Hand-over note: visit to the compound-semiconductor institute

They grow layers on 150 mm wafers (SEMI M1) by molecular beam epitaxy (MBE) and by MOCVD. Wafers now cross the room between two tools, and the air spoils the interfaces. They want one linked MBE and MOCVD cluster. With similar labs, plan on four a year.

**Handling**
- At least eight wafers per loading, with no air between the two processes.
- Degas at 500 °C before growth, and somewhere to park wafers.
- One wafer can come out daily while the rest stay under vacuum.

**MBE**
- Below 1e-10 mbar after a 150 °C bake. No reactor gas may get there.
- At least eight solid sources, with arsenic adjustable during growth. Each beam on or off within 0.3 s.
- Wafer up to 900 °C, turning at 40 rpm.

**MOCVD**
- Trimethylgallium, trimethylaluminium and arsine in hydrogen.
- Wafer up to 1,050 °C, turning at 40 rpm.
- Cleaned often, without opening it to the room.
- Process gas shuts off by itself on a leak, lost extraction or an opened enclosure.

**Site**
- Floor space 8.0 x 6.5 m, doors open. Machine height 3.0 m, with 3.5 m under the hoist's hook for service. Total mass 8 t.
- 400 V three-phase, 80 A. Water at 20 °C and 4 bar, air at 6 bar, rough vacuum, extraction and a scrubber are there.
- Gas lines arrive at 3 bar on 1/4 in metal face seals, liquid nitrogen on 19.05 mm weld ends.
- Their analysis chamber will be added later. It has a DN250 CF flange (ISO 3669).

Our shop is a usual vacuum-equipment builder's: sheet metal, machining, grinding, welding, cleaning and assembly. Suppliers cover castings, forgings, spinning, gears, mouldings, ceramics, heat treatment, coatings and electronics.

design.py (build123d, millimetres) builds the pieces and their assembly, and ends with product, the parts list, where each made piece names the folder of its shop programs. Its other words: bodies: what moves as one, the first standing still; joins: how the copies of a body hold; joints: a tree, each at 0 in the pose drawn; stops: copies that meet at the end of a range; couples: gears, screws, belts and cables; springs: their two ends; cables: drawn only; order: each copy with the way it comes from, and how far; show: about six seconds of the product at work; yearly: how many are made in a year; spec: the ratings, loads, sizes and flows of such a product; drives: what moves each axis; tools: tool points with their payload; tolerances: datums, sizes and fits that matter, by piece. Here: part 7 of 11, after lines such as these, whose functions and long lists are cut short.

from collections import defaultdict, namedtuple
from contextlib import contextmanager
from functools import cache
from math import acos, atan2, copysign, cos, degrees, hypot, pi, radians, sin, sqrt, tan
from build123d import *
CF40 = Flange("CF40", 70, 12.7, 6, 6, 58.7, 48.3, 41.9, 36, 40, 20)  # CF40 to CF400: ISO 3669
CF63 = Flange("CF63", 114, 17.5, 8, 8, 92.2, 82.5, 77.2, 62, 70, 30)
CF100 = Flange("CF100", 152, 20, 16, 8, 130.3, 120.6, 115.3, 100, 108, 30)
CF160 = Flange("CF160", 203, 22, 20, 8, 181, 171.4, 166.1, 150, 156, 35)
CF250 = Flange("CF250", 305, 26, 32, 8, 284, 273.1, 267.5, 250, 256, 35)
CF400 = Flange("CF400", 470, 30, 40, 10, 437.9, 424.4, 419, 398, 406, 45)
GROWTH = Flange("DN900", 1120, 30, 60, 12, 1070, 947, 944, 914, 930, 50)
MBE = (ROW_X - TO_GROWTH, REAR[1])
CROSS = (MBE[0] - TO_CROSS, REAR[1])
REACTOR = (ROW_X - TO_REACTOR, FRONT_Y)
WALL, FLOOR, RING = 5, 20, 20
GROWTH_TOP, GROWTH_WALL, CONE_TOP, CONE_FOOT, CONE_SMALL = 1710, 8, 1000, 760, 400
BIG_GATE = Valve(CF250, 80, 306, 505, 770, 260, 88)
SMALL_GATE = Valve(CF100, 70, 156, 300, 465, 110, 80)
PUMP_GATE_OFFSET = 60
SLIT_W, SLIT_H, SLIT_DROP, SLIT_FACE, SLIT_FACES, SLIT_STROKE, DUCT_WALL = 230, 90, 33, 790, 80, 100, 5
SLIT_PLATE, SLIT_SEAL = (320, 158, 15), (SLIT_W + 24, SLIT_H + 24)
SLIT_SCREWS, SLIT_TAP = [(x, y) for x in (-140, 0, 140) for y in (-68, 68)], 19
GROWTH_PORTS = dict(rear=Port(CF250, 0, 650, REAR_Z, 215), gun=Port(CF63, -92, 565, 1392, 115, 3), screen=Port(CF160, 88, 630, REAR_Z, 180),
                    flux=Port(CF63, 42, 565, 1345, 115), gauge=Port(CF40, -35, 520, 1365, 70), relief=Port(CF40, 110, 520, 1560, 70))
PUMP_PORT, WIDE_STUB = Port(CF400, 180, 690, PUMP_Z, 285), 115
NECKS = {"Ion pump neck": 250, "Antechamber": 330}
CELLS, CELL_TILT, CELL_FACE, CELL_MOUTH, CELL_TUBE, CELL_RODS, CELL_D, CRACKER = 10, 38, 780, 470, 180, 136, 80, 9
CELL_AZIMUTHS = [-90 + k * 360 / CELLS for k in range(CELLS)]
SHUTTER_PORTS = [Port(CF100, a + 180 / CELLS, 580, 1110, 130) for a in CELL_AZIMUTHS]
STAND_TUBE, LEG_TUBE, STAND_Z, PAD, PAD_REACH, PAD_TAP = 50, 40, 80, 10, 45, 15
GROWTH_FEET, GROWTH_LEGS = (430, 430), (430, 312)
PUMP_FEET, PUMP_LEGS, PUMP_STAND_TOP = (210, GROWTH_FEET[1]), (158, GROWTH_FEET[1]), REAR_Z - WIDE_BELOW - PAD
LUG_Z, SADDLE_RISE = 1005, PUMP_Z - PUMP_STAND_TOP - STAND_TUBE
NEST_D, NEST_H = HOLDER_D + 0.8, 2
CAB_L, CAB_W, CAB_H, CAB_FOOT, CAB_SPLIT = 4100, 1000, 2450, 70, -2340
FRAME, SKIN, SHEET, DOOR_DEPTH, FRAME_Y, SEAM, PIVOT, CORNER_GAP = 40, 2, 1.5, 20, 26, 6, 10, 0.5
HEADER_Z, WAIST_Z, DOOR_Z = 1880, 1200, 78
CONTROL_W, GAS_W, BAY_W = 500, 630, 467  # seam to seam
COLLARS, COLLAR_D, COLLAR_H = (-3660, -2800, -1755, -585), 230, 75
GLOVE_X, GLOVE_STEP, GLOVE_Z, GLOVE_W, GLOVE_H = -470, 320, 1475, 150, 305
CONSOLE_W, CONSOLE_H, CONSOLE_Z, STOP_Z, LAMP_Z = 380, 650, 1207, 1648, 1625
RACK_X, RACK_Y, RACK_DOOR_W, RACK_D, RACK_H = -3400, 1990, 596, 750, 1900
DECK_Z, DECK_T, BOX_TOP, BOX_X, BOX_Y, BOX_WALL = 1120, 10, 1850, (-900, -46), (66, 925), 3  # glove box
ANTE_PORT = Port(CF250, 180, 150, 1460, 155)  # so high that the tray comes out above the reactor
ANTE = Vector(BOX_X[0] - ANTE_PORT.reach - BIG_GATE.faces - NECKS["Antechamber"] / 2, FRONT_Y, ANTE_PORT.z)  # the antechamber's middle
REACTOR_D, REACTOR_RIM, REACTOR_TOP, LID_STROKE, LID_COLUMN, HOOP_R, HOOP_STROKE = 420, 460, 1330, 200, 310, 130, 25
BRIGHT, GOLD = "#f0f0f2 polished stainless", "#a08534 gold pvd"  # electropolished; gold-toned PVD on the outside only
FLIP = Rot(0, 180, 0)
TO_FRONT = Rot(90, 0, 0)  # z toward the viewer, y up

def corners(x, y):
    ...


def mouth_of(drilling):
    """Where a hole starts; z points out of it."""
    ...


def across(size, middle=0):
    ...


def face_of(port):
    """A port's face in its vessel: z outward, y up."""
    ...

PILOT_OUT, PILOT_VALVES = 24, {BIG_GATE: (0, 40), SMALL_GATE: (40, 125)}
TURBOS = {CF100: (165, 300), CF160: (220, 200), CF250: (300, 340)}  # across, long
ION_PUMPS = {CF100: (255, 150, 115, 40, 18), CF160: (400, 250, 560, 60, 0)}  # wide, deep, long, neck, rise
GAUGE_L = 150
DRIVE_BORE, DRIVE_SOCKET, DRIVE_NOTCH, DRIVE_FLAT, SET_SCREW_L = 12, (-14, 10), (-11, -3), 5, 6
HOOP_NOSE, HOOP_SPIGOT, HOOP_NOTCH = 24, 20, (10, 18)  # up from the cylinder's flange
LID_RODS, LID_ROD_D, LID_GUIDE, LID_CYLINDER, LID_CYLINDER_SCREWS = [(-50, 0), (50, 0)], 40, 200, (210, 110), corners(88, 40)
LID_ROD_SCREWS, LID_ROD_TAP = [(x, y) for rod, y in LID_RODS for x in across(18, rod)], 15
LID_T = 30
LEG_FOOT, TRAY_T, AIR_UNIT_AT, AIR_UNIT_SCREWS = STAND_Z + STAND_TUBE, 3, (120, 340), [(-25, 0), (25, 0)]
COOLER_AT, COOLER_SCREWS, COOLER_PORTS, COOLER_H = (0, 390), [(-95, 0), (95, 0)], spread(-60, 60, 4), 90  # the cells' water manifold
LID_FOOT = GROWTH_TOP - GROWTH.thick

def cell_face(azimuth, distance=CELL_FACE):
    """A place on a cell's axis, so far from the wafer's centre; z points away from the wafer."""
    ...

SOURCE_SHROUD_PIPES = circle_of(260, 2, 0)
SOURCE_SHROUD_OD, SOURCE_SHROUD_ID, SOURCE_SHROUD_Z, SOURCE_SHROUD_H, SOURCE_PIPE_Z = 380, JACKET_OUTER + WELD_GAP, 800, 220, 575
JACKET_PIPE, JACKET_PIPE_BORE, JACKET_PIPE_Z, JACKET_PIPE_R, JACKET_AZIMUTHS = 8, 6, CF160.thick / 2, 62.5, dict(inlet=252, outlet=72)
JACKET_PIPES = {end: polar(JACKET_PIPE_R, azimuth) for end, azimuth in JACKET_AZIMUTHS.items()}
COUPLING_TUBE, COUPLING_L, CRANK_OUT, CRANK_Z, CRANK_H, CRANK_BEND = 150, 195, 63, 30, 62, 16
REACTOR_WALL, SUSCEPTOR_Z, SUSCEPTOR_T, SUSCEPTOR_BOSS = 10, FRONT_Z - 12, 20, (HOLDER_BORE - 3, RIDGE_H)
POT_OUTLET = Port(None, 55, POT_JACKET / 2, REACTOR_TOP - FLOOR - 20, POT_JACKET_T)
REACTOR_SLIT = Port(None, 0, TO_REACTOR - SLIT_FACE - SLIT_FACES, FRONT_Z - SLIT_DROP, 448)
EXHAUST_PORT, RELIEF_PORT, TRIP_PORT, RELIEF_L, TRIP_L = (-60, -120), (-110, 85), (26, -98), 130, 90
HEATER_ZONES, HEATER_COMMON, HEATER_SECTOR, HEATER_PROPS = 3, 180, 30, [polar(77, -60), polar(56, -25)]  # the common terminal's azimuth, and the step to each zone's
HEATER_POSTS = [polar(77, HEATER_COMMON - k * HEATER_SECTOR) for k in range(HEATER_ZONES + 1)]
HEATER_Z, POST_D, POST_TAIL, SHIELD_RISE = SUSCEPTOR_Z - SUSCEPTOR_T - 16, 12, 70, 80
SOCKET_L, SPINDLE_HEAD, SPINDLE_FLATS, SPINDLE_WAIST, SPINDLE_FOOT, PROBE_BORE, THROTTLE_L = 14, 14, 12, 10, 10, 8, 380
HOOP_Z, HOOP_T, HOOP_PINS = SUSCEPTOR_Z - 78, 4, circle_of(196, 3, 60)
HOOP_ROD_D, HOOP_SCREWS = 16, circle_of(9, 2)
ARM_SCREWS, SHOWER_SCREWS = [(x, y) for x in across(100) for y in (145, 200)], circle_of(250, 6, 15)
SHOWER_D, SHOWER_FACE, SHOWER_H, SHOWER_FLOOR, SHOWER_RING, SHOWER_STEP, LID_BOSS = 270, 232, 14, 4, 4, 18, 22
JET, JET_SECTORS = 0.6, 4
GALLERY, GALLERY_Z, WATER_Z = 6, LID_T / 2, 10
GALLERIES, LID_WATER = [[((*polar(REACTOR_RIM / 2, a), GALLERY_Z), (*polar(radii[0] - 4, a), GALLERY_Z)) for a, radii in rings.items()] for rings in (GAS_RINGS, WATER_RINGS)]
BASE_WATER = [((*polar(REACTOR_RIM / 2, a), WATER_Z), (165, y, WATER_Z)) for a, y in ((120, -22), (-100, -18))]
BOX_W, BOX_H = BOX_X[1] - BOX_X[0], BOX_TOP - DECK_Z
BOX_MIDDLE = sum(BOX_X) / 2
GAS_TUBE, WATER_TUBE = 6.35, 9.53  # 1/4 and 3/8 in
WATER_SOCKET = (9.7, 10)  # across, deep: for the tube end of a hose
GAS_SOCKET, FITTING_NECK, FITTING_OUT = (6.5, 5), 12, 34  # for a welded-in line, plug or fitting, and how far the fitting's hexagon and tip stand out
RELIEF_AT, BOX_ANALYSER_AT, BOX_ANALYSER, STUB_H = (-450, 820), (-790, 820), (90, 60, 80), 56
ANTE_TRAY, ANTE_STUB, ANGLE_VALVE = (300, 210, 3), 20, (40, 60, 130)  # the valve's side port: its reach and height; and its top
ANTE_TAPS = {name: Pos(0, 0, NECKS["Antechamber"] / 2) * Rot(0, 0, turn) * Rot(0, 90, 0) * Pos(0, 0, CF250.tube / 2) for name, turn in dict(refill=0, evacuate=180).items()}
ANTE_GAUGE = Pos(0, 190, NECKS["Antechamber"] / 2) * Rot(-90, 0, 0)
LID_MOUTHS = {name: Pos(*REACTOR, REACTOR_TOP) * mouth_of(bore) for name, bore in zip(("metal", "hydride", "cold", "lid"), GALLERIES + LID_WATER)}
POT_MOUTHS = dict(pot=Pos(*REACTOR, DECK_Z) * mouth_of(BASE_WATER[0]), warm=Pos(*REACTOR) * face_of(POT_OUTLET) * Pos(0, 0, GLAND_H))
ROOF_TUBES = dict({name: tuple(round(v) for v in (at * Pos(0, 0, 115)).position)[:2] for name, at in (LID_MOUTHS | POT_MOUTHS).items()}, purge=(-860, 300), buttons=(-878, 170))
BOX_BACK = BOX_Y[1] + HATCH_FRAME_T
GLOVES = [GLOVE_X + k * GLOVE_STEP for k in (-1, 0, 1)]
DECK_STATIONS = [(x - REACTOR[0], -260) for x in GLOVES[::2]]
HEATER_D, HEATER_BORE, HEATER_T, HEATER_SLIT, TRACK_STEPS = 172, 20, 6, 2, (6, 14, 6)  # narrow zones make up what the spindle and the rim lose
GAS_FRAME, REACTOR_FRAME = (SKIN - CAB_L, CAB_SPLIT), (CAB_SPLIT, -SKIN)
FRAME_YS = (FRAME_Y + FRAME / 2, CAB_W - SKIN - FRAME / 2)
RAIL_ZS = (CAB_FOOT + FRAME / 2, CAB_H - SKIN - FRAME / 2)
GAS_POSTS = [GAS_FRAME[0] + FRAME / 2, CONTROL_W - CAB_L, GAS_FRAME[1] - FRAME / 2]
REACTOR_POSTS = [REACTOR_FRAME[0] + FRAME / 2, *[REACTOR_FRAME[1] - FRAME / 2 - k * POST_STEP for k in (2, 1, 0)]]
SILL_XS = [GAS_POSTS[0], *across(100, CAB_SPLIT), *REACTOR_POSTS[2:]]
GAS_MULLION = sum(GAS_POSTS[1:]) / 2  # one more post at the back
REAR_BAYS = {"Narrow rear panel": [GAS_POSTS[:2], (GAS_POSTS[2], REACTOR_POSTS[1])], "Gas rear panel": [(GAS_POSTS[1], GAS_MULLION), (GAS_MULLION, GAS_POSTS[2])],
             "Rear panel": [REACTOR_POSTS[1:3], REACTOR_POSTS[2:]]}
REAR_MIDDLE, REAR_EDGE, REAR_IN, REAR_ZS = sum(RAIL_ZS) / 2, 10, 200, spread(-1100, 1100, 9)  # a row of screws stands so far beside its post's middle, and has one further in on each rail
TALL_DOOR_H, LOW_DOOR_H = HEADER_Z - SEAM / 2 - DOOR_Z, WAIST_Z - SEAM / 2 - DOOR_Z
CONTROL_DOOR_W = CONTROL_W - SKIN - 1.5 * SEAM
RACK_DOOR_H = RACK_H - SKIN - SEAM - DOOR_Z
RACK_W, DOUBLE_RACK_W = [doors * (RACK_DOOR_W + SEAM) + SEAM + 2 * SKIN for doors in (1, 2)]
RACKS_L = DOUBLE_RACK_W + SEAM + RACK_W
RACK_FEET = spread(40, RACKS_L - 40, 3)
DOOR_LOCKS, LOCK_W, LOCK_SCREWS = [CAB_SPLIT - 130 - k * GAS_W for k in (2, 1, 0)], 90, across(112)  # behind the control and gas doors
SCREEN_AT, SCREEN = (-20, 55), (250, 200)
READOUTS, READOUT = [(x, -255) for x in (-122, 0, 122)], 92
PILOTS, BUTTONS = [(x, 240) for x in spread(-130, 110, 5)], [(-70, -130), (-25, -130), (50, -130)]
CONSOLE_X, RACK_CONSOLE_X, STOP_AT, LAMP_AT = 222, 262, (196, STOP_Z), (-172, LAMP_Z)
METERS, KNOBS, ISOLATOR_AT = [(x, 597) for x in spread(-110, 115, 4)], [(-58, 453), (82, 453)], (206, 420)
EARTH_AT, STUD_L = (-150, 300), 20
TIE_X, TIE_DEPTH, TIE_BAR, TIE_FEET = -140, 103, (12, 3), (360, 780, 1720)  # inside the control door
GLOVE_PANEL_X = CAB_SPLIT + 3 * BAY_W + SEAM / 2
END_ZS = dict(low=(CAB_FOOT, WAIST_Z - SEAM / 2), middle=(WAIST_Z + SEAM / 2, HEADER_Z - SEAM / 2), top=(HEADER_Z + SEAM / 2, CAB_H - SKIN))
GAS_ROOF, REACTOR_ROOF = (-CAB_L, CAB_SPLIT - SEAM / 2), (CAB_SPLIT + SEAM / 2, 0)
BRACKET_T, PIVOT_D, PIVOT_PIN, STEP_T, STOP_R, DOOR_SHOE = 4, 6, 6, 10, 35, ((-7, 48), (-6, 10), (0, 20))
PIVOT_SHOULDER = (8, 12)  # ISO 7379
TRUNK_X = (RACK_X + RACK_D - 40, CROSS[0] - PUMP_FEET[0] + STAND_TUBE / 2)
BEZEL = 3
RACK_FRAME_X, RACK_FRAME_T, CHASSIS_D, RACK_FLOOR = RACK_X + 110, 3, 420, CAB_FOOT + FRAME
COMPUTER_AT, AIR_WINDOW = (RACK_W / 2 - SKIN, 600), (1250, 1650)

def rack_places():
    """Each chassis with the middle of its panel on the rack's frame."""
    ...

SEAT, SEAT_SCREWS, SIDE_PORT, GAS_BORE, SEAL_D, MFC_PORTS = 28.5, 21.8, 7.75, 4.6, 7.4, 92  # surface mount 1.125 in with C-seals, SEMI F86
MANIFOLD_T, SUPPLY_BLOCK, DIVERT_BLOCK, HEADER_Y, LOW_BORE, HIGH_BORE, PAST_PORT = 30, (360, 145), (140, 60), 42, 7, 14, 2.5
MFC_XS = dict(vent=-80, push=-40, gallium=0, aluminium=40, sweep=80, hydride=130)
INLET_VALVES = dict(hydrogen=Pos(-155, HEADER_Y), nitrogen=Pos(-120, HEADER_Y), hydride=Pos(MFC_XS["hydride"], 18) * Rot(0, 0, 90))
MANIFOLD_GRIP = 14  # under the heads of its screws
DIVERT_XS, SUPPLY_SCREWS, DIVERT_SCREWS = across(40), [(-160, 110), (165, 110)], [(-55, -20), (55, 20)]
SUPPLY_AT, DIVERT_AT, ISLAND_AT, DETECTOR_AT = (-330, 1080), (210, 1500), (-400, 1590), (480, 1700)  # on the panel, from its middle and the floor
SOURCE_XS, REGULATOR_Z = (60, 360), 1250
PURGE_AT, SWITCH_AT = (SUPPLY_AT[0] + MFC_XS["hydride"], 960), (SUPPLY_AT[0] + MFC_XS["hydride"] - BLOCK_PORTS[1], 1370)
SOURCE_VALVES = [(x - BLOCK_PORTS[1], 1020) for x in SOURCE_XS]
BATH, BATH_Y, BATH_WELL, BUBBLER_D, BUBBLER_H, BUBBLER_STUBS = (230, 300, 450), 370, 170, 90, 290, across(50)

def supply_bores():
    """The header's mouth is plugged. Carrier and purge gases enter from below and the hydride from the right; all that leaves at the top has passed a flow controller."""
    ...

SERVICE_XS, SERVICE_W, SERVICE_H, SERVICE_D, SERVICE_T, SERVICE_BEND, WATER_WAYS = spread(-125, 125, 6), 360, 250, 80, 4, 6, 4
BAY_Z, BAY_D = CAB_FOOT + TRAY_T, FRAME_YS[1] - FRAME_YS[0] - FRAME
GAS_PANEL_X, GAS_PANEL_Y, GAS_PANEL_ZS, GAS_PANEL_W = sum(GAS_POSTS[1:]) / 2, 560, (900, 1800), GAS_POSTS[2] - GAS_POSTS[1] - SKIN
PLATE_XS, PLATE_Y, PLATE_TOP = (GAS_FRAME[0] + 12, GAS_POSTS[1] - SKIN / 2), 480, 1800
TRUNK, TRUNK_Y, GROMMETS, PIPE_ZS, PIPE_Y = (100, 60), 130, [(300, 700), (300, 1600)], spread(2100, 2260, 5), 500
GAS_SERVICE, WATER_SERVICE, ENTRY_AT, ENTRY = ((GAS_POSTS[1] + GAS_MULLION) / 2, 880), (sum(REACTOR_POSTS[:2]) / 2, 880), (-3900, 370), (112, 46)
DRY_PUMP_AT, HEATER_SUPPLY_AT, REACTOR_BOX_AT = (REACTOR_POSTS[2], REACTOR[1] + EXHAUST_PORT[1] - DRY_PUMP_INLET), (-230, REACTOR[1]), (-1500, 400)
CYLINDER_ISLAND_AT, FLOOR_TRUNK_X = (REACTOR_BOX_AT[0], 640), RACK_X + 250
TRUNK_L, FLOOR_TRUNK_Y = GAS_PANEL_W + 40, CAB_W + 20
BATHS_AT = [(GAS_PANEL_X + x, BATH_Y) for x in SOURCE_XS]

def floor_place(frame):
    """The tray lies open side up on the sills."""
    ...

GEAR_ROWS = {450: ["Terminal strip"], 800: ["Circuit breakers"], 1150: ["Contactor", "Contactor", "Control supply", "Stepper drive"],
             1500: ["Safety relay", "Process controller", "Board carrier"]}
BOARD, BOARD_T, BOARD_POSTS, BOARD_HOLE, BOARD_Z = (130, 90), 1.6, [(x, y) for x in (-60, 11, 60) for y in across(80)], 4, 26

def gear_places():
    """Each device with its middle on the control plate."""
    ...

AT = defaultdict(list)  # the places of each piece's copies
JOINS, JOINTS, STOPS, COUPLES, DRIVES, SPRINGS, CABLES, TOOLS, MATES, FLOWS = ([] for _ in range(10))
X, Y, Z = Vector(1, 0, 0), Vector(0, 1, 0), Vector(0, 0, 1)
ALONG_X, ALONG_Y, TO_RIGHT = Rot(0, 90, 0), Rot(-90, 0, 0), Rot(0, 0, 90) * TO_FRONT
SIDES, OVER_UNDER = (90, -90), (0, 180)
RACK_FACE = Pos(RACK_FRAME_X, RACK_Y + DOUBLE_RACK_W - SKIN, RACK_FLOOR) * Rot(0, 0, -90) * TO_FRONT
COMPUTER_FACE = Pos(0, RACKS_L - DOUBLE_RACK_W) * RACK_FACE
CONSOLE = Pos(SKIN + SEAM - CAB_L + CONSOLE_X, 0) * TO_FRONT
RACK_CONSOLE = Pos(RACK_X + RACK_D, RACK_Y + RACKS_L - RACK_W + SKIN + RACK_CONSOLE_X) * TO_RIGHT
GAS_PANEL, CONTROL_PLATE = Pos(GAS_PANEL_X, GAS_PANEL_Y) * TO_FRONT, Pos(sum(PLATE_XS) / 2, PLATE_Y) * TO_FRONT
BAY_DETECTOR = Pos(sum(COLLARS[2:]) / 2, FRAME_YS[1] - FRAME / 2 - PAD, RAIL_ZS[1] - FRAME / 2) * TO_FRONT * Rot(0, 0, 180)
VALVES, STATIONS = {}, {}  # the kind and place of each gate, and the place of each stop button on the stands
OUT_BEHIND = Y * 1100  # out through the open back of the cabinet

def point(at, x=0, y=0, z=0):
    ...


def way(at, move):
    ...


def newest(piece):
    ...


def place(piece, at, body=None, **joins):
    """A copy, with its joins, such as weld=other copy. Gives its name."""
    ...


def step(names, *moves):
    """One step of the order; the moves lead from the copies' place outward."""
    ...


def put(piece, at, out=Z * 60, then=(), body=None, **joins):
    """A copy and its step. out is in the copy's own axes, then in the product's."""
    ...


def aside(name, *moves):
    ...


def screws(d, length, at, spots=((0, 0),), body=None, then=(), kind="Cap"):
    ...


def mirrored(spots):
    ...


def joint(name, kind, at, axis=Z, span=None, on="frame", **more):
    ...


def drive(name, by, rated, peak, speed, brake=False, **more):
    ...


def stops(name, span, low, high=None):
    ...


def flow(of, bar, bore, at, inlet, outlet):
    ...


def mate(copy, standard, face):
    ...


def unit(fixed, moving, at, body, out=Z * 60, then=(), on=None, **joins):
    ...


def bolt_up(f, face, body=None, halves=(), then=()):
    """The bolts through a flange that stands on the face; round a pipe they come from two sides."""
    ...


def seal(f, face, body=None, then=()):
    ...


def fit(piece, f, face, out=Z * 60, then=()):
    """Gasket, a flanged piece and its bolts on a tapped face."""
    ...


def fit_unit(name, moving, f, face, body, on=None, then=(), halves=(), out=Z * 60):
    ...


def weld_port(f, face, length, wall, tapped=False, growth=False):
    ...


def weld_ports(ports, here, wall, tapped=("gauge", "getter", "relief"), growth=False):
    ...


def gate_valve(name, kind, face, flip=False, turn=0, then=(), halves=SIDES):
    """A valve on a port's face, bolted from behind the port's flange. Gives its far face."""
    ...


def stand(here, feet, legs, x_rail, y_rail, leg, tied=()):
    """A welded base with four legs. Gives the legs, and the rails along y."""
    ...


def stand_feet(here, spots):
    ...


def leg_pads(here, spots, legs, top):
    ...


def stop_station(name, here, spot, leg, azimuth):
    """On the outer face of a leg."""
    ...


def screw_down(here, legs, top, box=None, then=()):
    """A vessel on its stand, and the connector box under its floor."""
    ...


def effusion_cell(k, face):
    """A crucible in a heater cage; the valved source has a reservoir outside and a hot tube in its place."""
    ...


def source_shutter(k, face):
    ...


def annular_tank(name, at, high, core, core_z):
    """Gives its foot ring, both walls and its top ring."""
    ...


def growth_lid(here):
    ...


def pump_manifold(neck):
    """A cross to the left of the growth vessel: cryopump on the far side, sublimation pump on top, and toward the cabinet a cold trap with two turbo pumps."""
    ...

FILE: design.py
def growth_chamber():
    here, cross = Pos(*MBE), Pos(*CROSS)
    with aside("growth stand"):
        legs, rails = stand(here, GROWTH_FEET, GROWTH_LEGS, "Growth stand rail", "Growth stand rail", "Growth stand leg")
        leg_pads(here, GROWTH_LEGS, legs, LUG_Z)
        put("Drip tray", here * Pos(0, 0, LEG_FOOT), Z * 20, [Y * 1100], weld=["Growth stand rail-2", "Growth stand rail-3"])
        ties = [put("Drum stand rail", cross * Pos(PUMP_FEET[0] + STAND_TUBE / 2, y, STAND_Z + STAND_TUBE / 2) * ALONG_X, -X * 100, weld=rails[1]) for y in across(720)]
        legs, rails = stand(cross, PUMP_FEET, PUMP_LEGS, "Drum stand rail", "Growth stand rail", "Rear stand leg", ties)
        put("Pump tray", cross * Pos(0, 0, LEG_FOOT), Z * 20, [-X * 600], weld=rails)
        for y, pair in ((PUMP_LEGS[1], legs[:2]), (-PUMP_LEGS[1], legs[2:])):
            beam = put("Drum stand rail", cross * Pos(STAND_TUBE / 2 - PUMP_FEET[0], y, PUMP_STAND_TOP + STAND_TUBE / 2) * ALONG_X, -X * 100, weld=pair)
            put("Pump saddle", cross * Pos(0, y, PUMP_STAND_TOP + STAND_TUBE) * TO_FRONT, Y * 60, weld=beam)
        stop_station("pumps", cross, PUMP_LEGS, legs[0], 90)
        put("Water manifold", here * Pos(*COOLER_AT, LEG_FOOT + TRAY_T), Z * 1300)
        stand_feet(here, corners(*GROWTH_FEET))
        stand_feet(cross, corners(*PUMP_FEET))
        step([place("Large connector box", at * Pos(0, 0, LEG_FOOT + TRAY_T)) for at in (here, cross)], Z * 1300)
        put("Air service unit", cross * Pos(*AIR_UNIT_AT, LEG_FOOT + TRAY_T), Z * 20, [-X * 600])
    with aside("growth vessel", Z * 900):
        floor = put("Growth floor", here * Pos(0, 0, CONE_FOOT - FLOOR))
        standoffs = [put("Nitrogen standoff", here * Pos(*spot, CONE_FOOT) * FLIP, weld=floor) for spot in SOURCE_SHROUD_PIPES]
        cone = put("Growth cone", here * Pos(0, 0, CONE_FOOT), weld=floor)
        wall = put("Growth shell", here * Pos(0, 0, CONE_TOP), weld=cone)
        mouth, neck = here * Pos(0, 0, LID_FOOT), here * face_of(PUMP_PORT)
        put("Growth rim", mouth, weld=wall)
        for x, y in corners(*GROWTH_LEGS):
            put("Growth lug", here * Pos(x, y, LUG_Z) * Rot(0, 0, degrees(atan2(y, x))), X * 60, weld=wall)
        faces = weld_ports(GROWTH_PORTS, here, wall, ("gun", "screen", "flux", "gauge", "relief"), growth=True)
        cells, shutters = [here * cell_face(a) for a in CELL_AZIMUTHS], [here * face_of(port) for port in SHUTTER_PORTS]
        for cell, shutter in zip(cells, shutters):
            source_flange = weld_port(CF160, cell, CELL_TUBE, cone, tapped=True, growth=True)
            shutter_flange = weld_port(CF100, shutter, SHUTTER_PORTS[0].length, wall, tapped=True, growth=True)
        weld_port(CF400, neck, WIDE_STUB, put("Pump neck", neck * Pos(0, 0, -PUMP_PORT.length), Z * 200, weld=wall), tapped=True, growth=True)
        for flange, f, face in ((source_flange, CF160, cell), (shutter_flange, CF100, shutter), ("Growth port CF250x215-1", CF250, faces["rear"]),
                                ("Growth tapped port CF63x115-1", CF63, faces["gun"]), (newest("Tapped port CF40x70"), CF40, faces["relief"])):
            mate(flange, f"{f.name} flange", face)
        with aside("source shroud", Z * 1100):
            foot = annular_tank("Source shroud", here * Pos(0, 0, SOURCE_SHROUD_Z), SOURCE_SHROUD_H, "Jacket tube", -20)[0]
            pipes = [put(piece, here * Pos(*spot, SOURCE_PIPE_Z), -Z * 260, weld=foot) for piece, spot in zip(("Nitrogen pipe", "Source shroud vent"), SOURCE_SHROUD_PIPES)]
        JOINS.extend([pipe, standoff, "weld"] for pipe, standoff in zip(pipes, standoffs))
        flow("liquid nitrogen", 1, 10, here * Pos(0, 0, SOURCE_PIPE_Z + 5), *SOURCE_SHROUD_PIPES)
        for k, (cell, shutter) in enumerate(zip(cells, shutters)):
            effusion_cell(k, cell)
            source_shutter(k, shutter)
        flow("water", 4, JACKET_PIPE_BORE - 1, cells[0] * Pos(0, 0, JACKET_PIPE_Z + COUPLING_L - 5), *JACKET_PIPES.values())
        seal(GROWTH, mouth)
        with aside("growth lid", Z * 600):
            growth_lid(here)
        bolt_up(GROWTH, mouth)
        fit("Pyrometer window", CF63, here * Pos(0, 0, CONE_FOOT - FLOOR) * FLIP)
        for piece, port in (("Diffraction gun", "gun"), ("Diffraction screen", "screen"), ("Flux gauge", "flux"), ("Vacuum gauge", "gauge"), ("Burst disc", "relief")):
            fit(piece, GROWTH_PORTS[port].flange, faces[port])
        pump_manifold(neck)
    screw_down(here, GROWTH_LEGS, LUG_Z, then=[-Z * 650])


def cabinet_frame():
    """Long rails with posts, sills and cross rails between them. Gives the rails by (side, level), and the posts by (side, x)."""
    rails, posts, half = {}, {}, FRAME / 2
    for level, z in enumerate(RAIL_ZS):
        for xs in ((GAS_POSTS, [*GAS_POSTS, GAS_MULLION]), (REACTOR_POSTS, REACTOR_POSTS)) * level:
            row = {(side, x): place("Frame post", Pos(x, y, RAIL_ZS[0] + half) * Rot(0, 0, 90 * (side - 1)), weld=rails[side, 0]) for side, y in enumerate(FRAME_YS) for x in xs[side]}
            step(row.values(), Z * 60)
            posts.update(row)
        meets = [[post for (row, x), post in posts.items() if row == side] for side in (0, 1)]
        rails[0, level] = put("Frame rail", Pos(GAS_FRAME[0], FRAME_YS[0], z) * ALONG_X, -Y * 100, weld=meets[0])
        if level:
            ties = [put("Cross rail", Pos(x, FRAME_YS[0] + half, z) * ALONG_Y, weld=rails[0, 1]) for x in (*GAS_POSTS, *REACTOR_POSTS[::3])]
        else:
            ties = [put("Cabinet sill", Pos(x, 0, CAB_FOOT - 20), Y * 60, weld=rails[0, 0]) for x in SILL_XS]
        rails[1, level] = put("Frame rail", Pos(GAS_FRAME[0], FRAME_YS[1], z) * ALONG_X, Y * 100, weld=meets[1] + ties)
    return rails, posts


def front_rails(pieces, xs, posts, z):
    return [put(piece, Pos(a + FRAME / 2, FRAME_YS[0], z) * ALONG_X, -Y * 100, weld=[posts[0, a], posts[0, b]]) for piece, a, b in zip(pieces, xs, xs[1:])]


def plug(mouth, deep, other):
    """A pin, welded all round, shuts the mouth of a drilling."""
    put("Stop pin 6x20", mouth * Pos(0, 0, -deep), weld=other)


def glove_box(bearers):
    """The reactor's pot and its duct are welded into the box; a saddle takes the weight of the antechamber and its gates off the thin wall."""
    here, slit = Pos(*REACTOR, DECK_Z), Pos(*REACTOR) * face_of(REACTOR_SLIT)
    deck = put("Glove box deck", here, Z * 5, [X * 1100], weld=bearers[2:])
    with aside("reactor pot", Z * 5, OUT_BEHIND):
        wall = put("Reactor shell", here * Pos(0, 0, FLOOR), weld=(base := put("Reactor base", here)))
        jacket = put("Reactor jacket", here * Pos(0, 0, FLOOR), Z * 200, weld=base)
        put("Reactor rim", Pos(*REACTOR, REACTOR_TOP), weld=[wall, jacket])
        plug(here * mouth_of(BASE_WATER[1]), WATER_SOCKET[1], base)
        put("Tube gland", Pos(*REACTOR) * face_of(POT_OUTLET), weld=jacket)
    JOINS.append([base, deck, "weld"])
    front = put("Glove box front wall", Pos(BOX_MIDDLE, BOX_Y[0], DECK_Z) * TO_FRONT, X * 1000, weld=deck)
    sides = [put(f"Glove box {side} wall", Pos(x, 0, DECK_Z) * TO_RIGHT, X * 1100, weld=[deck, front]) for side, x in (("left", BOX_X[0]), ("right", BOX_X[1] - BOX_WALL))]
    put("Slit flange", slit, weld=put("Reactor duct", slit * Pos(0, 0, -REACTOR_SLIT.length), Z * 400, weld=[wall, jacket, sides[1]]))
    collars = [place("Glove collar", Pos(x, 0, GLOVE_Z) * TO_FRONT, weld=front) for x in GLOVES]
    step(collars, -Y * 150)
    ante = Pos(BOX_X[0], ANTE.Y) * face_of(ANTE_PORT)
    weld_port(CF250, ante, ANTE_PORT.length, sides[0])
    beam = put("Cross rail", Pos(REACTOR_POSTS[1] + FRAME / 2, ANTE.Y, ANTE.Z - SADDLE_RISE - FRAME / 2) * ALONG_X, X * 100, [OUT_BEHIND], weld=bearers[:2])
    put("Pump saddle", Pos(ANTE - Z * SADDLE_RISE) * TO_RIGHT, Y * 20, [OUT_BEHIND], weld=beam)
    hatch = put("Glove box hatch frame", Pos(BOX_MIDDLE, BOX_Y[1], DECK_Z + BOX_H / 2) * ALONG_Y, Z * 200, weld=[deck, *sides])
    fittings = [*[("Tube gland", spot) for spot in ROOF_TUBES.values()], ("Relief valve", RELIEF_AT), ("Glove box analyser", BOX_ANALYSER_AT)]
    with aside("glove box roof", Z * 60, OUT_BEHIND):
        roof = put("Glove box roof", Pos(BOX_MIDDLE, BOX_Y[0], BOX_TOP), weld=[front, hatch, *sides])
        step([place(piece, Pos(*spot, BOX_TOP + BOX_WALL), weld=roof) for piece, spot in fittings], Z * 60)
    return collars, ante


def hoop_cylinder(at, back):
    """The rod is fixed in the cylinder before that goes on its port."""
    face = at * FLIP
    seal(CF40, face, then=back)
    with aside("hoop cylinder", -Z * 100, *back):
        ram = unit("Hoop cylinder case", "Hoop cylinder rod", face, "hoop")
        put("Hoop rod", at, body="hoop")
        put("Set screw M5x6", at * Pos(0, DRIVE_FLAT + SET_SCREW_L, sum(HOOP_NOTCH) / 2) * ALONG_Y, body="hoop")
    bolt_up(CF40, face, then=back)
    return ram


def reactor():
    here, top, back = Pos(*REACTOR, DECK_Z), Pos(*REACTOR, REACTOR_TOP), [OUT_BEHIND]
    posts = [place(piece, here * Pos(*spot, FLOOR), weld="Reactor base-1") for piece, spots in (("Heater post", HEATER_POSTS), ("Heater stand-off", HEATER_PROPS)) for spot in spots]
    step(posts, Z * 330, *back)
    fit("Pressure switch", CF40, here * Pos(*TRIP_PORT) * FLIP, then=[-OUT_BEHIND])
    fit("Throttle valve", CF40, here * Pos(*EXHAUST_PORT) * FLIP, then=[-OUT_BEHIND])
    motor = fit_unit("Spin drive", "rotor", CF63, here * FLIP, "susceptor", then=[-Z * POST_TAIL, *back])
    ram = hoop_cylinder(here * Pos(-HOOP_R, 0), back)
    fit("Reactor relief valve", CF40, here * Pos(*RELIEF_PORT) * FLIP, then=back)
    put("Reactor thermocouple", here * FLIP, -Z * 340, back)
    spindle = put("Susceptor spindle", here, Z * 270, back, "susceptor")
    put("Heat shield", here * Pos(0, 0, FLOOR + SHIELD_RISE), Z * 150, back, rests=posts)
    put("Reactor heater", Pos(*REACTOR, HEATER_Z), Z * 150, back)
    screws(6, 14, Pos(*REACTOR, HEATER_Z + HEATER_T), HEATER_POSTS, then=[Z * 150, *back], kind="Molybdenum")
    with aside("hoop", Z * 150, *back):
        put("Holder hoop", Pos(*REACTOR, HOOP_Z), body="hoop")
        step([place("Cradle post", Pos(*REACTOR, HOOP_Z + HOOP_T - NEST_H) * Pos(*spot), "hoop") for spot in HOOP_PINS], Z * 20)
        screws(4, 12, Pos(*REACTOR, HOOP_Z) * Rot(180, 0, 0), HOOP_PINS, "hoop", kind="Countersunk")
    screws(3, 12, Pos(*REACTOR, HOOP_Z + HOOP_T) * Pos(-HOOP_R, 0), HOOP_SCREWS, "hoop", [Z * 150, *back])
    plate = put("Susceptor", Pos(*REACTOR, SUSCEPTOR_Z), Z * 150, back, "susceptor", rests=spindle)
    put("Reactor seal", top, Z * 20, back, snap="Reactor rim-1")
    column = here * Pos(0, LID_COLUMN, -DECK_T)
    for spot in DECK_STATIONS:
        put("Stop station", here * Pos(*spot), Z * 330, [-X * spot[0], *back])
    with aside("lid cylinder", -Z * 300, *back):
        jack = unit("Lid cylinder case", "Lid cylinder rods", column, "reactor lid")
        put("Slit seal", column, Z * 300)
    screws(8, 30, column * Pos(0, 0, DECK_T), LID_CYLINDER_SCREWS, then=[Z * 330, *back])
    with aside("reactor lid", Z * 90, *back):
        lid = put("Reactor lid", top, body="reactor lid")
        put("Showerhead", top * Pos(0, 0, -LID_BOSS), -Z * 60, body="reactor lid", braze=lid)
        screws(6, 20, top * Pos(0, 0, -LID_BOSS - 10) * FLIP, mirrored(SHOWER_SCREWS), "reactor lid")
        for gallery in GALLERIES:
            put("Hose fitting", top * mouth_of(gallery), body="reactor lid", weld=lid)
            put("Union nut", top * mouth_of(gallery) * Pos(0, 0, FITTING_OUT), Z * 30, body="reactor lid")
        put("Lid arm", top * Pos(0, 0, LID_T), body="reactor lid")
        screws(8, 30, top * Pos(0, 0, LID_T + 20), ARM_SCREWS, "reactor lid")
    screws(8, 30, top * Pos(0, LID_COLUMN, LID_T + 20), LID_ROD_SCREWS, "reactor lid", back)
    inside = {name: point(at, z=-GALLERY) for name, at in (LID_MOUTHS | POT_MOUTHS).items()}
    for inlet, outlet in (("cold", "lid"), ("pot", "warm")):
        flow("water", 4, GALLERY - 1, Location(), inside[inlet], inside[outlet])
    for inlet in ("metal", "hydride"):
        flow("hydrogen", 0.1, JET, Location(), inside[inlet], point(here, *EXHAUST_PORT, 10 - THROTTLE_L))
    joint("susceptor", "hinge", here)
    drive("susceptor", motor, 2, 3, 360)
    for name, at, stroke, pair, force, speed in (("hoop", here * Pos(-HOOP_R, 0), HOOP_STROKE, ram, 150, 20), ("reactor lid", column, LID_STROKE, jack, 1100, 40)):
        joint(name, "slide", at, span=(0, stroke))
        stops(name, (0, stroke), pair)
        drive(name, pair, force, force, speed, brake=name == "reactor lid")
    TOOLS.append({"on": plate, "at": [*REACTOR, SUSCEPTOR_Z], "payload_kg": 0.8})


def out_by(window, at):
    """The moves from a place behind a rack's console out through the window of its frame."""
    return [Vector(0, window.Y - at.position.Y, window.Z - at.position.Z), -X * (RACK_D + 100)] if window else []


def panel_parts(piece, at, spots, body, window=None):
    step([place(piece, at * Pos(*spot), body) for spot in spots], way(at, Z * 80))
    step([place("Panel nut", at * Pos(*spot, -SKIN - 6), body) for spot in spots], way(at, -Z * 90), *out_by(window, at * Pos(*spots[0])))


def console(at, panel, body=None, window=None):
    """at: on the panel's face, at the floor under the console's middle."""
    stud = at * Pos(*EARTH_AT, -SKIN) * FLIP
    put("Earth stud", stud, then=out_by(window, stud), body=body, weld=panel)
    plate = put("Console plate", at * Pos(0, CONSOLE_Z), body=body, glue=panel)
    face = at * Pos(0, CONSOLE_Z, BEZEL)
    put("Touch screen", face * Pos(*SCREEN_AT), Z * 90, body=body, snap=plate)
    step([place("Temperature controller", face * Pos(*spot), body, snap=plate) for spot in READOUTS], way(face, Z * 90))
    for piece, spots in (("Lamp bar", PILOTS), ("Button bar", BUTTONS)):
        put(piece, face, -Z * 120, out_by(window, face * Pos(0, spots[0][1])), body, snap=plate)
    panel_parts("Stop button", at, [STOP_AT], body, window)
    panel_parts("Signal tower", at, [LAMP_AT], body, window)


Door = namedtuple("Door", "name piece wall w h sill lintel")  # wall: on the floor under the hinged edge, x along the door, y inward


def pivot_brackets(door):
    return [put(f"{end} pivot bracket", door.wall * Pos(PIVOT, PIVOT, z), -Y * 80, weld=rail)
            for end, z, rail in (("Lower", DOOR_Z - STEP_T, door.sill), ("Upper", DOOR_Z + door.h - SKIN - 0.5 - BRACKET_T, door.lintel))]


def hang(door, brackets):
    name, axis, top = door.name, door.wall * Pos(PIVOT, PIVOT), DOOR_Z + door.h
    magnet = put("Door magnet", door.wall * Pos(door.w - 4, FRAME_Y, top - 14) * TO_FRONT, glue=door.lintel)
    with aside(name, Z * (PIVOT_PIN - 0.3), way(door.wall, -Y * 200)):
        leaf = put(door.piece, door.wall * Pos(0, 0, DOOR_Z) * TO_FRONT, body=name)
        put("Door shoe", axis * Pos(0, 0, DOOR_Z + SKIN), Y * 60, body=name, weld=leaf)
        screws(6, 20, axis * Pos(STOP_R, 0, DOOR_Z) * FLIP, body=name)
        if door.piece == "Control door":
            console(CONSOLE, leaf, name)
            step([place("Flow meter", CONSOLE * Pos(*spot), name, snap=leaf) for spot in METERS], -Y * 80)
            for piece, spots in (("Purge valve", KNOBS), ("Main switch", [ISOLATOR_AT])):
                panel_parts(piece, CONSOLE, spots, name)
            put("Cable tie bar", CONSOLE * Pos(TIE_X, 0) * ALONG_X, X * 150, body=name, weld=leaf)
    put("Pivot screw", axis * Pos(0, 0, DOOR_Z - PIVOT_SHOULDER[1]) * FLIP, Z * 25, [way(door.wall, -Y * 200)], name)
    joint(name, "hinge", axis * Pos(0, 0, DOOR_Z), -Z, (0, 90), holds_by="hand")
    stops(name, (0, 90), (leaf, magnet), (newest("Cap screw M6x20"), brackets[0]))


def service_point(name, spot, floor, wet):
    """Quick couplings for the first wet ways, which carry water, and face seals for the gases. The site's lines rise to them through the floor, nuts and all."""
    at = Pos(*spot, BAY_Z)
    unions = [("Water coupling", COUPLING_TUBE)] * wet + [("Hose fitting", FITTING_NECK)] * (len(SERVICE_XS) - wet)
    with aside(f"{name} unions", Z * 60, OUT_BEHIND):
        bracket = put("Service bracket", at, weld=floor)
        step([place(piece, at * Pos(x, 0, SERVICE_H - SERVICE_T + neck) * FLIP, weld=bracket) for x, (piece, neck) in zip(SERVICE_XS, unions)], -Z * (COUPLING_TUBE + 10), OUT_BEHIND)


def gas_bay(rails):
    """Floor, trunk, partitions and plates are welded aside, and slid into the frame from its end; a cross rail shuts each partition against the roof."""
    with aside("gas bay", -X * 1900):
        floor = put("Gas floor", floor_place(GAS_FRAME), weld=rails)
        put("Floor trunk", Pos(GAS_POSTS[1] - 35, TRUNK_Y, BAY_Z + TRUNK[1] / 2) * TO_RIGHT, Y * 100, weld=floor)
        walls = [put(f"{bay} partition", Pos(x, 0) * TO_RIGHT, Y * 100, weld=floor) for bay, x in zip(("Control", "Gas"), GAS_POSTS[1:])]
        step([place("Tube gland", Pos(GAS_POSTS[2] + SKIN / 2, PIPE_Y, z) * ALONG_X, weld=walls[1]) for z in PIPE_ZS], X * 60)
        put("Gas panel", GAS_PANEL * Pos(-GAS_PANEL_W / 2, GAS_PANEL_ZS[0]), Z * 600, weld=walls)
        plate = put("Control plate", Pos(PLATE_XS[0], PLATE_Y, BAY_Z) * TO_FRONT, Y * 60, [-X * 100], weld=[floor, walls[0]])
        step([place("Mounting rail", CONTROL_PLATE * Pos(0, z), weld=plate) for z in GEAR_ROWS], -Y * 500)
    JOINS.extend([wall, f"Cross rail-{k}", "weld"] for k, wall in enumerate(walls, 2))
    service_point("gas", GAS_SERVICE, floor, 0)
    mate("Hose fitting-1", "face seal 1/4 male", AT["Hose fitting"][0] * Pos(0, 0, FITTING_OUT))

def gas_system():
    supply, divert, out = GAS_PANEL * Pos(*SUPPLY_AT), GAS_PANEL * Pos(*DIVERT_AT), -Y * 700
    with aside("supply manifold", out):
        plug(supply * mouth_of(supply_bores()[0]), GAS_SOCKET[1], put("Supply manifold", supply))
    put("Divert manifold", divert, Z * 700)
    for at, spots in ((supply, SUPPLY_SCREWS), (divert, DIVERT_SCREWS)):
        screws(6, 20, at * Pos(0, 0, MANIFOLD_GRIP), spots, then=[out])
    seated = [*[("Inlet valve", supply * at) for at in INLET_VALVES.values()], *[("Flow controller", supply * Pos(x, HEADER_Y)) for x in MFC_XS.values()],
              *[("Divert valve", divert * Pos(x, 0)) for x in DIVERT_XS]]
    step([*[place(piece, at * Pos(0, 0, MANIFOLD_T)) for piece, at in seated], place("Hydride purge valve", GAS_PANEL * Pos(*PURGE_AT)),
          *[place("Four-way valve", GAS_PANEL * Pos(*spot)) for spot in (*SOURCE_VALVES, SWITCH_AT)],
          *[place("Pressure controller", GAS_PANEL * Pos(x, REGULATOR_Z)) for x in SOURCE_XS],
          place("Valve island", GAS_PANEL * Pos(*ISLAND_AT)), place("Gas detector", GAS_PANEL * Pos(*DETECTOR_AT))], out)
    for spot in BATHS_AT:
        bath = put("Source bath", Pos(*spot, BAY_Z), Z * 80, [out])
        put("Bubbler", Pos(*spot, BAY_Z + BATH[2] - BATH_WELL), Z * (BATH_WELL + 10), [out], rests=bath)
    mate("Divert manifold-1", "surface mount 1.125 base", AT["Divert valve"][0])
    mate("Supply manifold-1", "MFC down port base", AT["Flow controller"][0] * Pos(0, MFC_PORTS / 2))


def control_gear():
    out = -Y * 600
    put("Cable entry", Pos(*ENTRY_AT, BAY_Z), Z * 100, [out], snap="Gas floor-1")
    for spot, floor in ((GAS_SERVICE, "Gas floor-1"), (WATER_SERVICE, "Reactor floor-1")):
        step([place("Grommet", Pos(*spot, BAY_Z) * Pos(x, 0), snap=floor) for x in SERVICE_XS], Z * 55, OUT_BEHIND)
    for spot in GROMMETS:
        put("Grommet", Pos(GAS_POSTS[1] + SKIN / 2, *spot) * ALONG_X, snap="Control partition-1")
    rails = dict(zip(GEAR_ROWS, range(1, len(GEAR_ROWS) + 1)))
    step([place(name, CONTROL_PLATE * Pos(x, z), snap=f"Mounting rail-{rails[z]}") for name, (x, z) in gear_places()], out)
    put("Interlock board", AT["Board carrier"][0] * Pos(0, 0, BOARD_Z), Z * 600, snap="Board carrier-1")
    for piece, spot in (("Process pump", DRY_PUMP_AT), ("Heater supply", HEATER_SUPPLY_AT), ("Connector box", REACTOR_BOX_AT), ("Valve island", CYLINDER_ISLAND_AT)):
        put(piece, Pos(*spot, BAY_Z), Z * 60, [-X * 300] * (spot == DRY_PUMP_AT) + [OUT_BEHIND])


def long_cabinet():
    half, gas_posts, posts = FRAME / 2, GAS_POSTS, REACTOR_POSTS
    with aside("cabinet"):
        frame, uprights = cabinet_frame()
        gas_lintels = front_rails(["Control lintel", "Gas lintel"], gas_posts, uprights, HEADER_Z)
        lintels, waist = [front_rails(["Cross rail"] * 2, posts[1:], uprights, z) for z in (HEADER_Z, WAIST_Z)]
        bearers = [put("Cross rail", Pos(x, FRAME_YS[0] + half, z - half) * ALONG_Y, X * (100 - x), weld=[uprights[0, x], uprights[1, x]])
                   for xs, z in ((posts[1:3], ANTE.Z - SADDLE_RISE), (posts[2:], DECK_Z - DECK_T)) for x in xs]
        gas_bay([frame[0, 0], frame[1, 0]])
        floor = put("Reactor floor", floor_place(REACTOR_FRAME), -X * 2500, weld=[frame[0, 0], frame[1, 0]])
        service_point("water", WATER_SERVICE, floor, WATER_WAYS)
        collars, ante = glove_box(bearers)
        put("Station pad", BAY_DETECTOR * Pos(0, 0, -PAD), Y * 200, weld=frame[1, 1])
        edge = CAB_SPLIT + SEAM / 2
        doors = [Door("control door", "Control door", Pos(SKIN + SEAM - CAB_L, 0), CONTROL_DOOR_W, TALL_DOOR_H, frame[0, 0], gas_lintels[0]),
                 *[Door(f"gas door {k + 1}", "Gas door", Pos(edge + (k - 2) * GAS_W, 0), GAS_W - SEAM, TALL_DOOR_H, frame[0, 0], gas_lintels[1]) for k in range(2)],
                 Door("antechamber door", "Tall door", Pos(edge, 0), BAY_W - SEAM, TALL_DOOR_H, frame[0, 0], uprights[0, posts[0]]),
                 *[Door(f"low door {k + 1}", "Low door", Pos(edge + (k + 1) * BAY_W, 0), BAY_W - SEAM, LOW_DOOR_H, frame[0, 0], waist[k // 2]) for k in range(4)]]
        brackets = [pivot_brackets(door) for door in doors]
        for piece, x, rails in (("Control header", GAS_FRAME[0], [gas_lintels[0], frame[0, 1]]), ("Gas header", edge - 2 * GAS_W, [gas_lintels[1], frame[0, 1]]),
                                ("Reactor header", edge, [lintels[0], frame[0, 1]]), ("Reactor header", edge - CAB_SPLIT / 2, [lintels[1], frame[0, 1]])):
            put(piece, Pos(x, 0, HEADER_Z + SEAM / 2) * TO_FRONT, weld=rails)
        for piece, x, *rails in zip(("Middle panel", "Glove panel"), (edge + BAY_W, GLOVE_PANEL_X), waist, lintels):
            put(piece, Pos(x, 0, WAIST_Z + SEAM / 2) * TO_FRONT, weld=rails)
        near, far = [uprights[side, posts[-1]] for side in (0, 1)], [uprights[side, gas_posts[0]] for side in (0, 1)]
        for piece, level in (("Low end panel", "low"), ("Middle end panel", "middle"), ("Top end panel", "top")):
            put(piece, Pos(-SKIN, 0, END_ZS[level][0]) * TO_RIGHT, Z * 100, weld=near)
        for piece, level in (("Far end panel", "low"), ("Top end panel", "top")):
            put(piece, Pos(-CAB_L, 0, END_ZS[level][0]) * TO_RIGHT, -Z * 100, weld=far)
        for piece, xs in (("Gas roof", GAS_ROOF), ("Reactor roof", REACTOR_ROOF)):
            roof = put(piece, Pos(xs[0], 0, CAB_H - SKIN), weld=[frame[0, 1], frame[1, 1]])
            step([place("Exhaust collar", Pos(x, CAB_W / 2, CAB_H), weld=roof) for x in COLLARS if xs[0] < x < xs[1]], Z * 60)
        step([place("Cabinet foot", Pos(x, y)) for x in SILL_XS for y in FRAME_YS], -Z * 60)
    put("Gas detector", BAY_DETECTOR, Z * 20, [-Z * 150, OUT_BEHIND])
    step([place("Union nut", at * Pos(0, 0, FITTING_OUT)) for at in AT["Hose fitting"]], -Z * 30, OUT_BEHIND)
    reactor()
    gas_system()
    control_gear()
    for x, collar in zip(GLOVES, collars):
        put("Glove", Pos(x, 0, GLOVE_Z) * TO_FRONT, Z * 220, snap=collar)
    hatch = Pos(BOX_MIDDLE, BOX_BACK, DECK_Z + BOX_H / 2) * ALONG_Y
    put("Glove box hatch seal", hatch, Z * 150)
    put("Glove box hatch", hatch * Pos(0, 0, 2), Z * 150)
    put("Hatch bolt set", hatch * Pos(0, 0, 2 + BOX_WALL), Z * 150)
    inner = gate_valve("antechamber inner gate", "Link", ante, flip=True, then=[OUT_BEHIND])
    long = NECKS["Antechamber"]
    seal(CF250, inner, then=[OUT_BEHIND])
    with aside("antechamber", way(inner, Z * 60), Z * 50, OUT_BEHIND):
        spool = put("Antechamber", inner)
        for at in ANTE_TAPS.values():
            put("Angle valve", inner * at, weld=spool)
        weld_port(CF40, inner * ANTE_GAUGE, 70, spool, tapped=True)
        fit("Vacuum gauge", CF40, inner * ANTE_GAUGE)
    bolt_up(CF250, inner, halves=SIDES, then=[OUT_BEHIND])
    shelf = Pos(ANTE) * Pos(0, 0, -sqrt(CF250.bore**2 - ANTE_TRAY[1] ** 2) / 2)
    put("Antechamber tray", shelf, Z * 5, [-X * long, OUT_BEHIND], rests="Antechamber-1")
    gate_valve("antechamber outer gate", "Link", inner * Pos(0, 0, long), then=[OUT_BEHIND])
    latch_on = {"control door": uprights[0, gas_posts[1]], "gas door 2": uprights[0, gas_posts[2]], "antechamber door": uprights[0, posts[1]],
                "low door 2": uprights[0, posts[2]], "low door 4": uprights[0, posts[3]]}
    for at in [Pos(x, FRAME_YS[0], HEADER_Z - half) for x in DOOR_LOCKS]:
        put("Door lock", at, -Z * 30, [-Y * 100])
    for door, pair in zip(doors, brackets):
        hang(door._replace(lintel=latch_on.get(door.name, door.lintel)), pair)
    for piece, bays in REAR_BAYS.items():
        for left, right in bays:
            face = Pos((left + right) / 2, CAB_W) * Rot(0, 0, 180) * TO_FRONT
            put(piece, face * Pos(0, 0, -SKIN))
            step([place("Panel screw set", face * Pos(x, REAR_MIDDLE) * Rot(0, 0, turn)) for x, turn in zip(across(right - left - 2 * REAR_EDGE), OVER_UNDER)], Y * 40)


def racks():
    """A double and a single rack on two sills; their doors look away from the pumps."""
    sill_xs, hung = (RACK_X + 60, RACK_X + RACK_D - 60), []
    with aside("racks", -X * 1000):
        sills = [put("Rack sill", Pos(sill_xs[0], RACK_Y, CAB_FOOT - 20))]
        for kind, w, end, doors in (("Double rack", DOUBLE_RACK_W, DOUBLE_RACK_W, 2), ("Rack", RACK_W, RACKS_L, 1)):
            wall = Pos(RACK_X, RACK_Y + end) * Rot(0, 0, -90)
            pan = put(f"{kind} pan", wall * Pos(SKIN, FRAME_Y, CAB_FOOT + FRAME), Z * 2000, weld=sills)
            if len(sills) == 1:
                sills.append(put("Rack sill", Pos(sill_xs[1], RACK_Y, CAB_FOOT - 20), -Z * 60, weld=pan))
            sides = [put("Rack side", wall * Pos(x, 0, CAB_FOOT) * TO_RIGHT, X * 900, weld=pan) for x in (w - SKIN, 0)]
            top = put(f"{kind} pan", wall * Pos(w - SKIN, FRAME_Y, RACK_H - SKIN - FRAME) * FLIP, -Z * 60, weld=sides)
            put(*(("Rack frame", RACK_FACE) if doors == 2 else ("Computer frame", COMPUTER_FACE)), Z * 200, weld=[pan, top])
            face = wall * Pos(w - SKIN, RACK_D) * Rot(0, 0, 180) * TO_FRONT
            for k in range(doors):
                front = put(f"{kind} front", face * Pos(k * (RACK_DOOR_W + 2 * SEAM), CAB_FOOT), weld=sides[k::doors])
            put(f"{kind} roof", wall * Pos(0, 0, RACK_H - SKIN), weld=sides)
            for k in range(doors):
                door = Door(f"rack door {len(hung) + 1}", "Rack door", wall * Pos(SKIN + SEAM + k * (RACK_DOOR_W + SEAM), 0), RACK_DOOR_W, RACK_DOOR_H, pan, top)
                hung.append((door, pivot_brackets(door)))
        put("Cable trunk", Pos(TRUNK_X[0], CROSS[1], CAB_FOOT - 26) * TO_RIGHT, weld=sills[1])
        put("Floor trunk", Pos(FLOOR_TRUNK_X, FLOOR_TRUNK_Y, CAB_FOOT - TRUNK[1] / 2) * ALONG_Y, -Z * 100, weld=["Double rack pan-1", "Rack side-1"])
        step([place("Cabinet foot", Pos(x, RACK_Y + y)) for x in sill_xs for y in RACK_FEET], -Z * 60)
        console(RACK_CONSOLE, front, window=(COMPUTER_FACE * Pos(COMPUTER_AT[0], sum(AIR_WINDOW) / 2)).position)
        step([*[place(name, RACK_FACE * Pos(*spot)) for name, spot in rack_places()], place("Growth computer", COMPUTER_FACE * Pos(*COMPUTER_AT))], -X * (CHASSIS_D + 150))
        for door, pair in hung:
            hang(door, pair)


def slit_screws(face):
    """The upper row comes from above, the lower from below."""
    seat = face * Pos(0, 0, -SLIT_PLATE[2]) * FLIP
    for side in (1, -1):
        step([place("Cap screw M8x30", seat * Pos(x, y)) for x, y in SLIT_SCREWS if y * side > 0], way(seat, Z * 32), Z * side * 500)


def slit_valve(face):
    """Between the reactor's duct and the front transfer chamber."""
    put("Slit seal", face, Z * 20)
    pair = unit("Slit valve body", "Slit valve gate", face, "slit gate")
    slit_screws(face)
    joint("slit gate", "slide", face * Pos(0, 0, SLIT_FACES / 2), Y, (0, SLIT_STROKE))
    stops("slit gate", (0, SLIT_STROKE), pair)
    drive("slit gate", pair, 1000, 1000, 90, brake=True)


# ---------------------------------------------------------------- cables and hoses

Flex = namedtuple("Flex", "d bend finish")
PALE = "#dcdde0 plastic"
WIRE, SIGNAL, POWER, HEATING, LOOM = Flex(2.5, 8, "white plastic"), Flex(5, 16, PALE), Flex(7, 22, PALE), Flex(9, 30, "black rubber"), Flex(20, 60, PALE)
MAINS, FEEDER, BRANCH = Flex(22, 66, "black rubber"), Flex(16, 50, "black rubber"), Flex(10, 30, "black rubber")
CONTROL, EARTH = Flex(4, 14, "blue plastic"), Flex(5, 16, "green plastic")
HIGH_VOLTAGE, CELL_WATER = Flex(8, 30, PALE), Flex(JACKET_PIPE, 80, PALE)  # coaxial, with an earthed screen and an interlock core; hose
HOT_LEAD, THERMOCOUPLE = Flex(3.4, 14, "white plastic"), Flex(1.5, 8, "stainless")  # a wire of 2 in alumina beads, for 15 A; a sheathed pair
GAS_LINE, GAS_HOSE, WATER, FORELINE = Flex(GAS_TUBE, 20, BRIGHT), Flex(GAS_TUBE, 64, BRIGHT), Flex(WATER_TUBE, 96, "blue plastic"), Flex(CF40.tube, 120, BRIGHT)
RELIEF_LINE = Flex(12.7, 40, BRIGHT)
FILAMENT_LEAD = Flex(13.5, 41, PALE)  # 2 x 10 mm2, for the sublimation pump's 50 A
PILOT_AIR, GATE_AIR, AIR_MAIN = Flex(4, 40, PALE), Flex(6, 60, PALE), Flex(8, 80, PALE)
Lead = namedtuple("Lead", "line stops body carried", defaults=("frame", 0))  # its first stops may be carried by a moving body


def path(at, *stops):
    return [(at * Pos(*stop)).position for stop in stops]


def lay(line, stops, body="frame", carried=0):
    """Straight runs from stop to stop, with a bend at each."""
    through, last = [], len(stops) - 1
    for k, here in enumerate(stops):
        before, after = here - stops[max(k - 1, 0)], stops[min(k + 1, last)] - here
        marks = [(here, before + after)]
        if 0 < k < last:
            back = min(line.bend * tan(radians(before.get_angle(after)) / 2), before.length / (1 if k == 1 else 2), after.length / (1 if k == last - 1 else 2))
            marks = [(here - before.normalized() * back, before), (here + after.normalized() * back, after)]
        for spot, heading in marks:
            if not through or (spot - Vector(through[-1][1])).length > 0.5:
                through.append([body if k < carried else "frame", [round(v, 1) for v in spot], [round(v, 3) for v in heading.normalized()]])
    CABLES.append({"d": line.d, "finish": line.finish, "through": through})


def gate_leads(name):
    """Air and signal, from the pilot valve to the side of the valve's body."""
    kind, at = VALVES[name]
    v = SMALL_GATE if kind == "Small" else BIG_GATE
    x, y, z = (-85, v.bonnet - 80, -15) if kind == "Link" else (PUMP_GATE_OFFSET * (kind == "Pump") - v.side / 2 - PILOT_OUT, v.bonnet + PILOT_VALVES[v][1] - 8, v.faces / 2)
    return [Lead(line, path(at * Pos(0, 0, dz), (x, y, z), (-v.width / 2 - 24, y, z))) for line, dz in ((PILOT_AIR, -4), (SIGNAL, 4))]


def turbo_lead(at, f, back, line=POWER, x=0):
    d, length = TURBOS[f]
    return Lead(line, path(at, (x, -0.53 * d, length - 30), (x, -0.53 * d - line.bend, length - 30), (x, -0.53 * d - line.bend, back)))


def side_lead(at, f, side):
    """From the side of a turbo pump's electronics, where these lie on top."""
    d, length = TURBOS[f]
    return Lead(POWER, path(at, (side * 0.275 * d, -0.48 * d, length - 30), (side * (d / 2 + 20), -0.48 * d, length - 30)))


def ion_lead(at, f, back):
    wide, deep, long, neck, rise = ION_PUMPS[f]
    x, y, z = 0.3 * wide, rise - deep / 2 - 37, neck + long / 2
    return Lead(HIGH_VOLTAGE, path(at, (x, y, z), (x, y - HIGH_VOLTAGE.bend, z), (x + 40, y - HIGH_VOLTAGE.bend, back)))


def tail_lead(at, end, radius, back, line=SIGNAL):
    """From the end of an instrument, and back underneath it."""
    return Lead(line, path(at, (0, 0, end), (0, 0, end + line.bend), (0, -radius - line.d, end + line.bend), (0, -radius - line.d, back)))


def pump_leads(name, here, ports):
    """A chamber's turbo pump, both pump gates, and its gauge."""
    turbo, gauge = [here * face_of(ports[port]) for port in ("turbo", "gauge")]
    return [*gate_leads(f"{name} turbo gate"), turbo_lead(turbo * Pos(0, 0, SMALL_GATE.faces) * Rot(0, 0, -90), CF100, -50),
            *gate_leads(f"{name} ion gate"), tail_lead(gauge, 385, 53, 60) if "getter" in ports else tail_lead(gauge, GAUGE_L, 35, 0)]
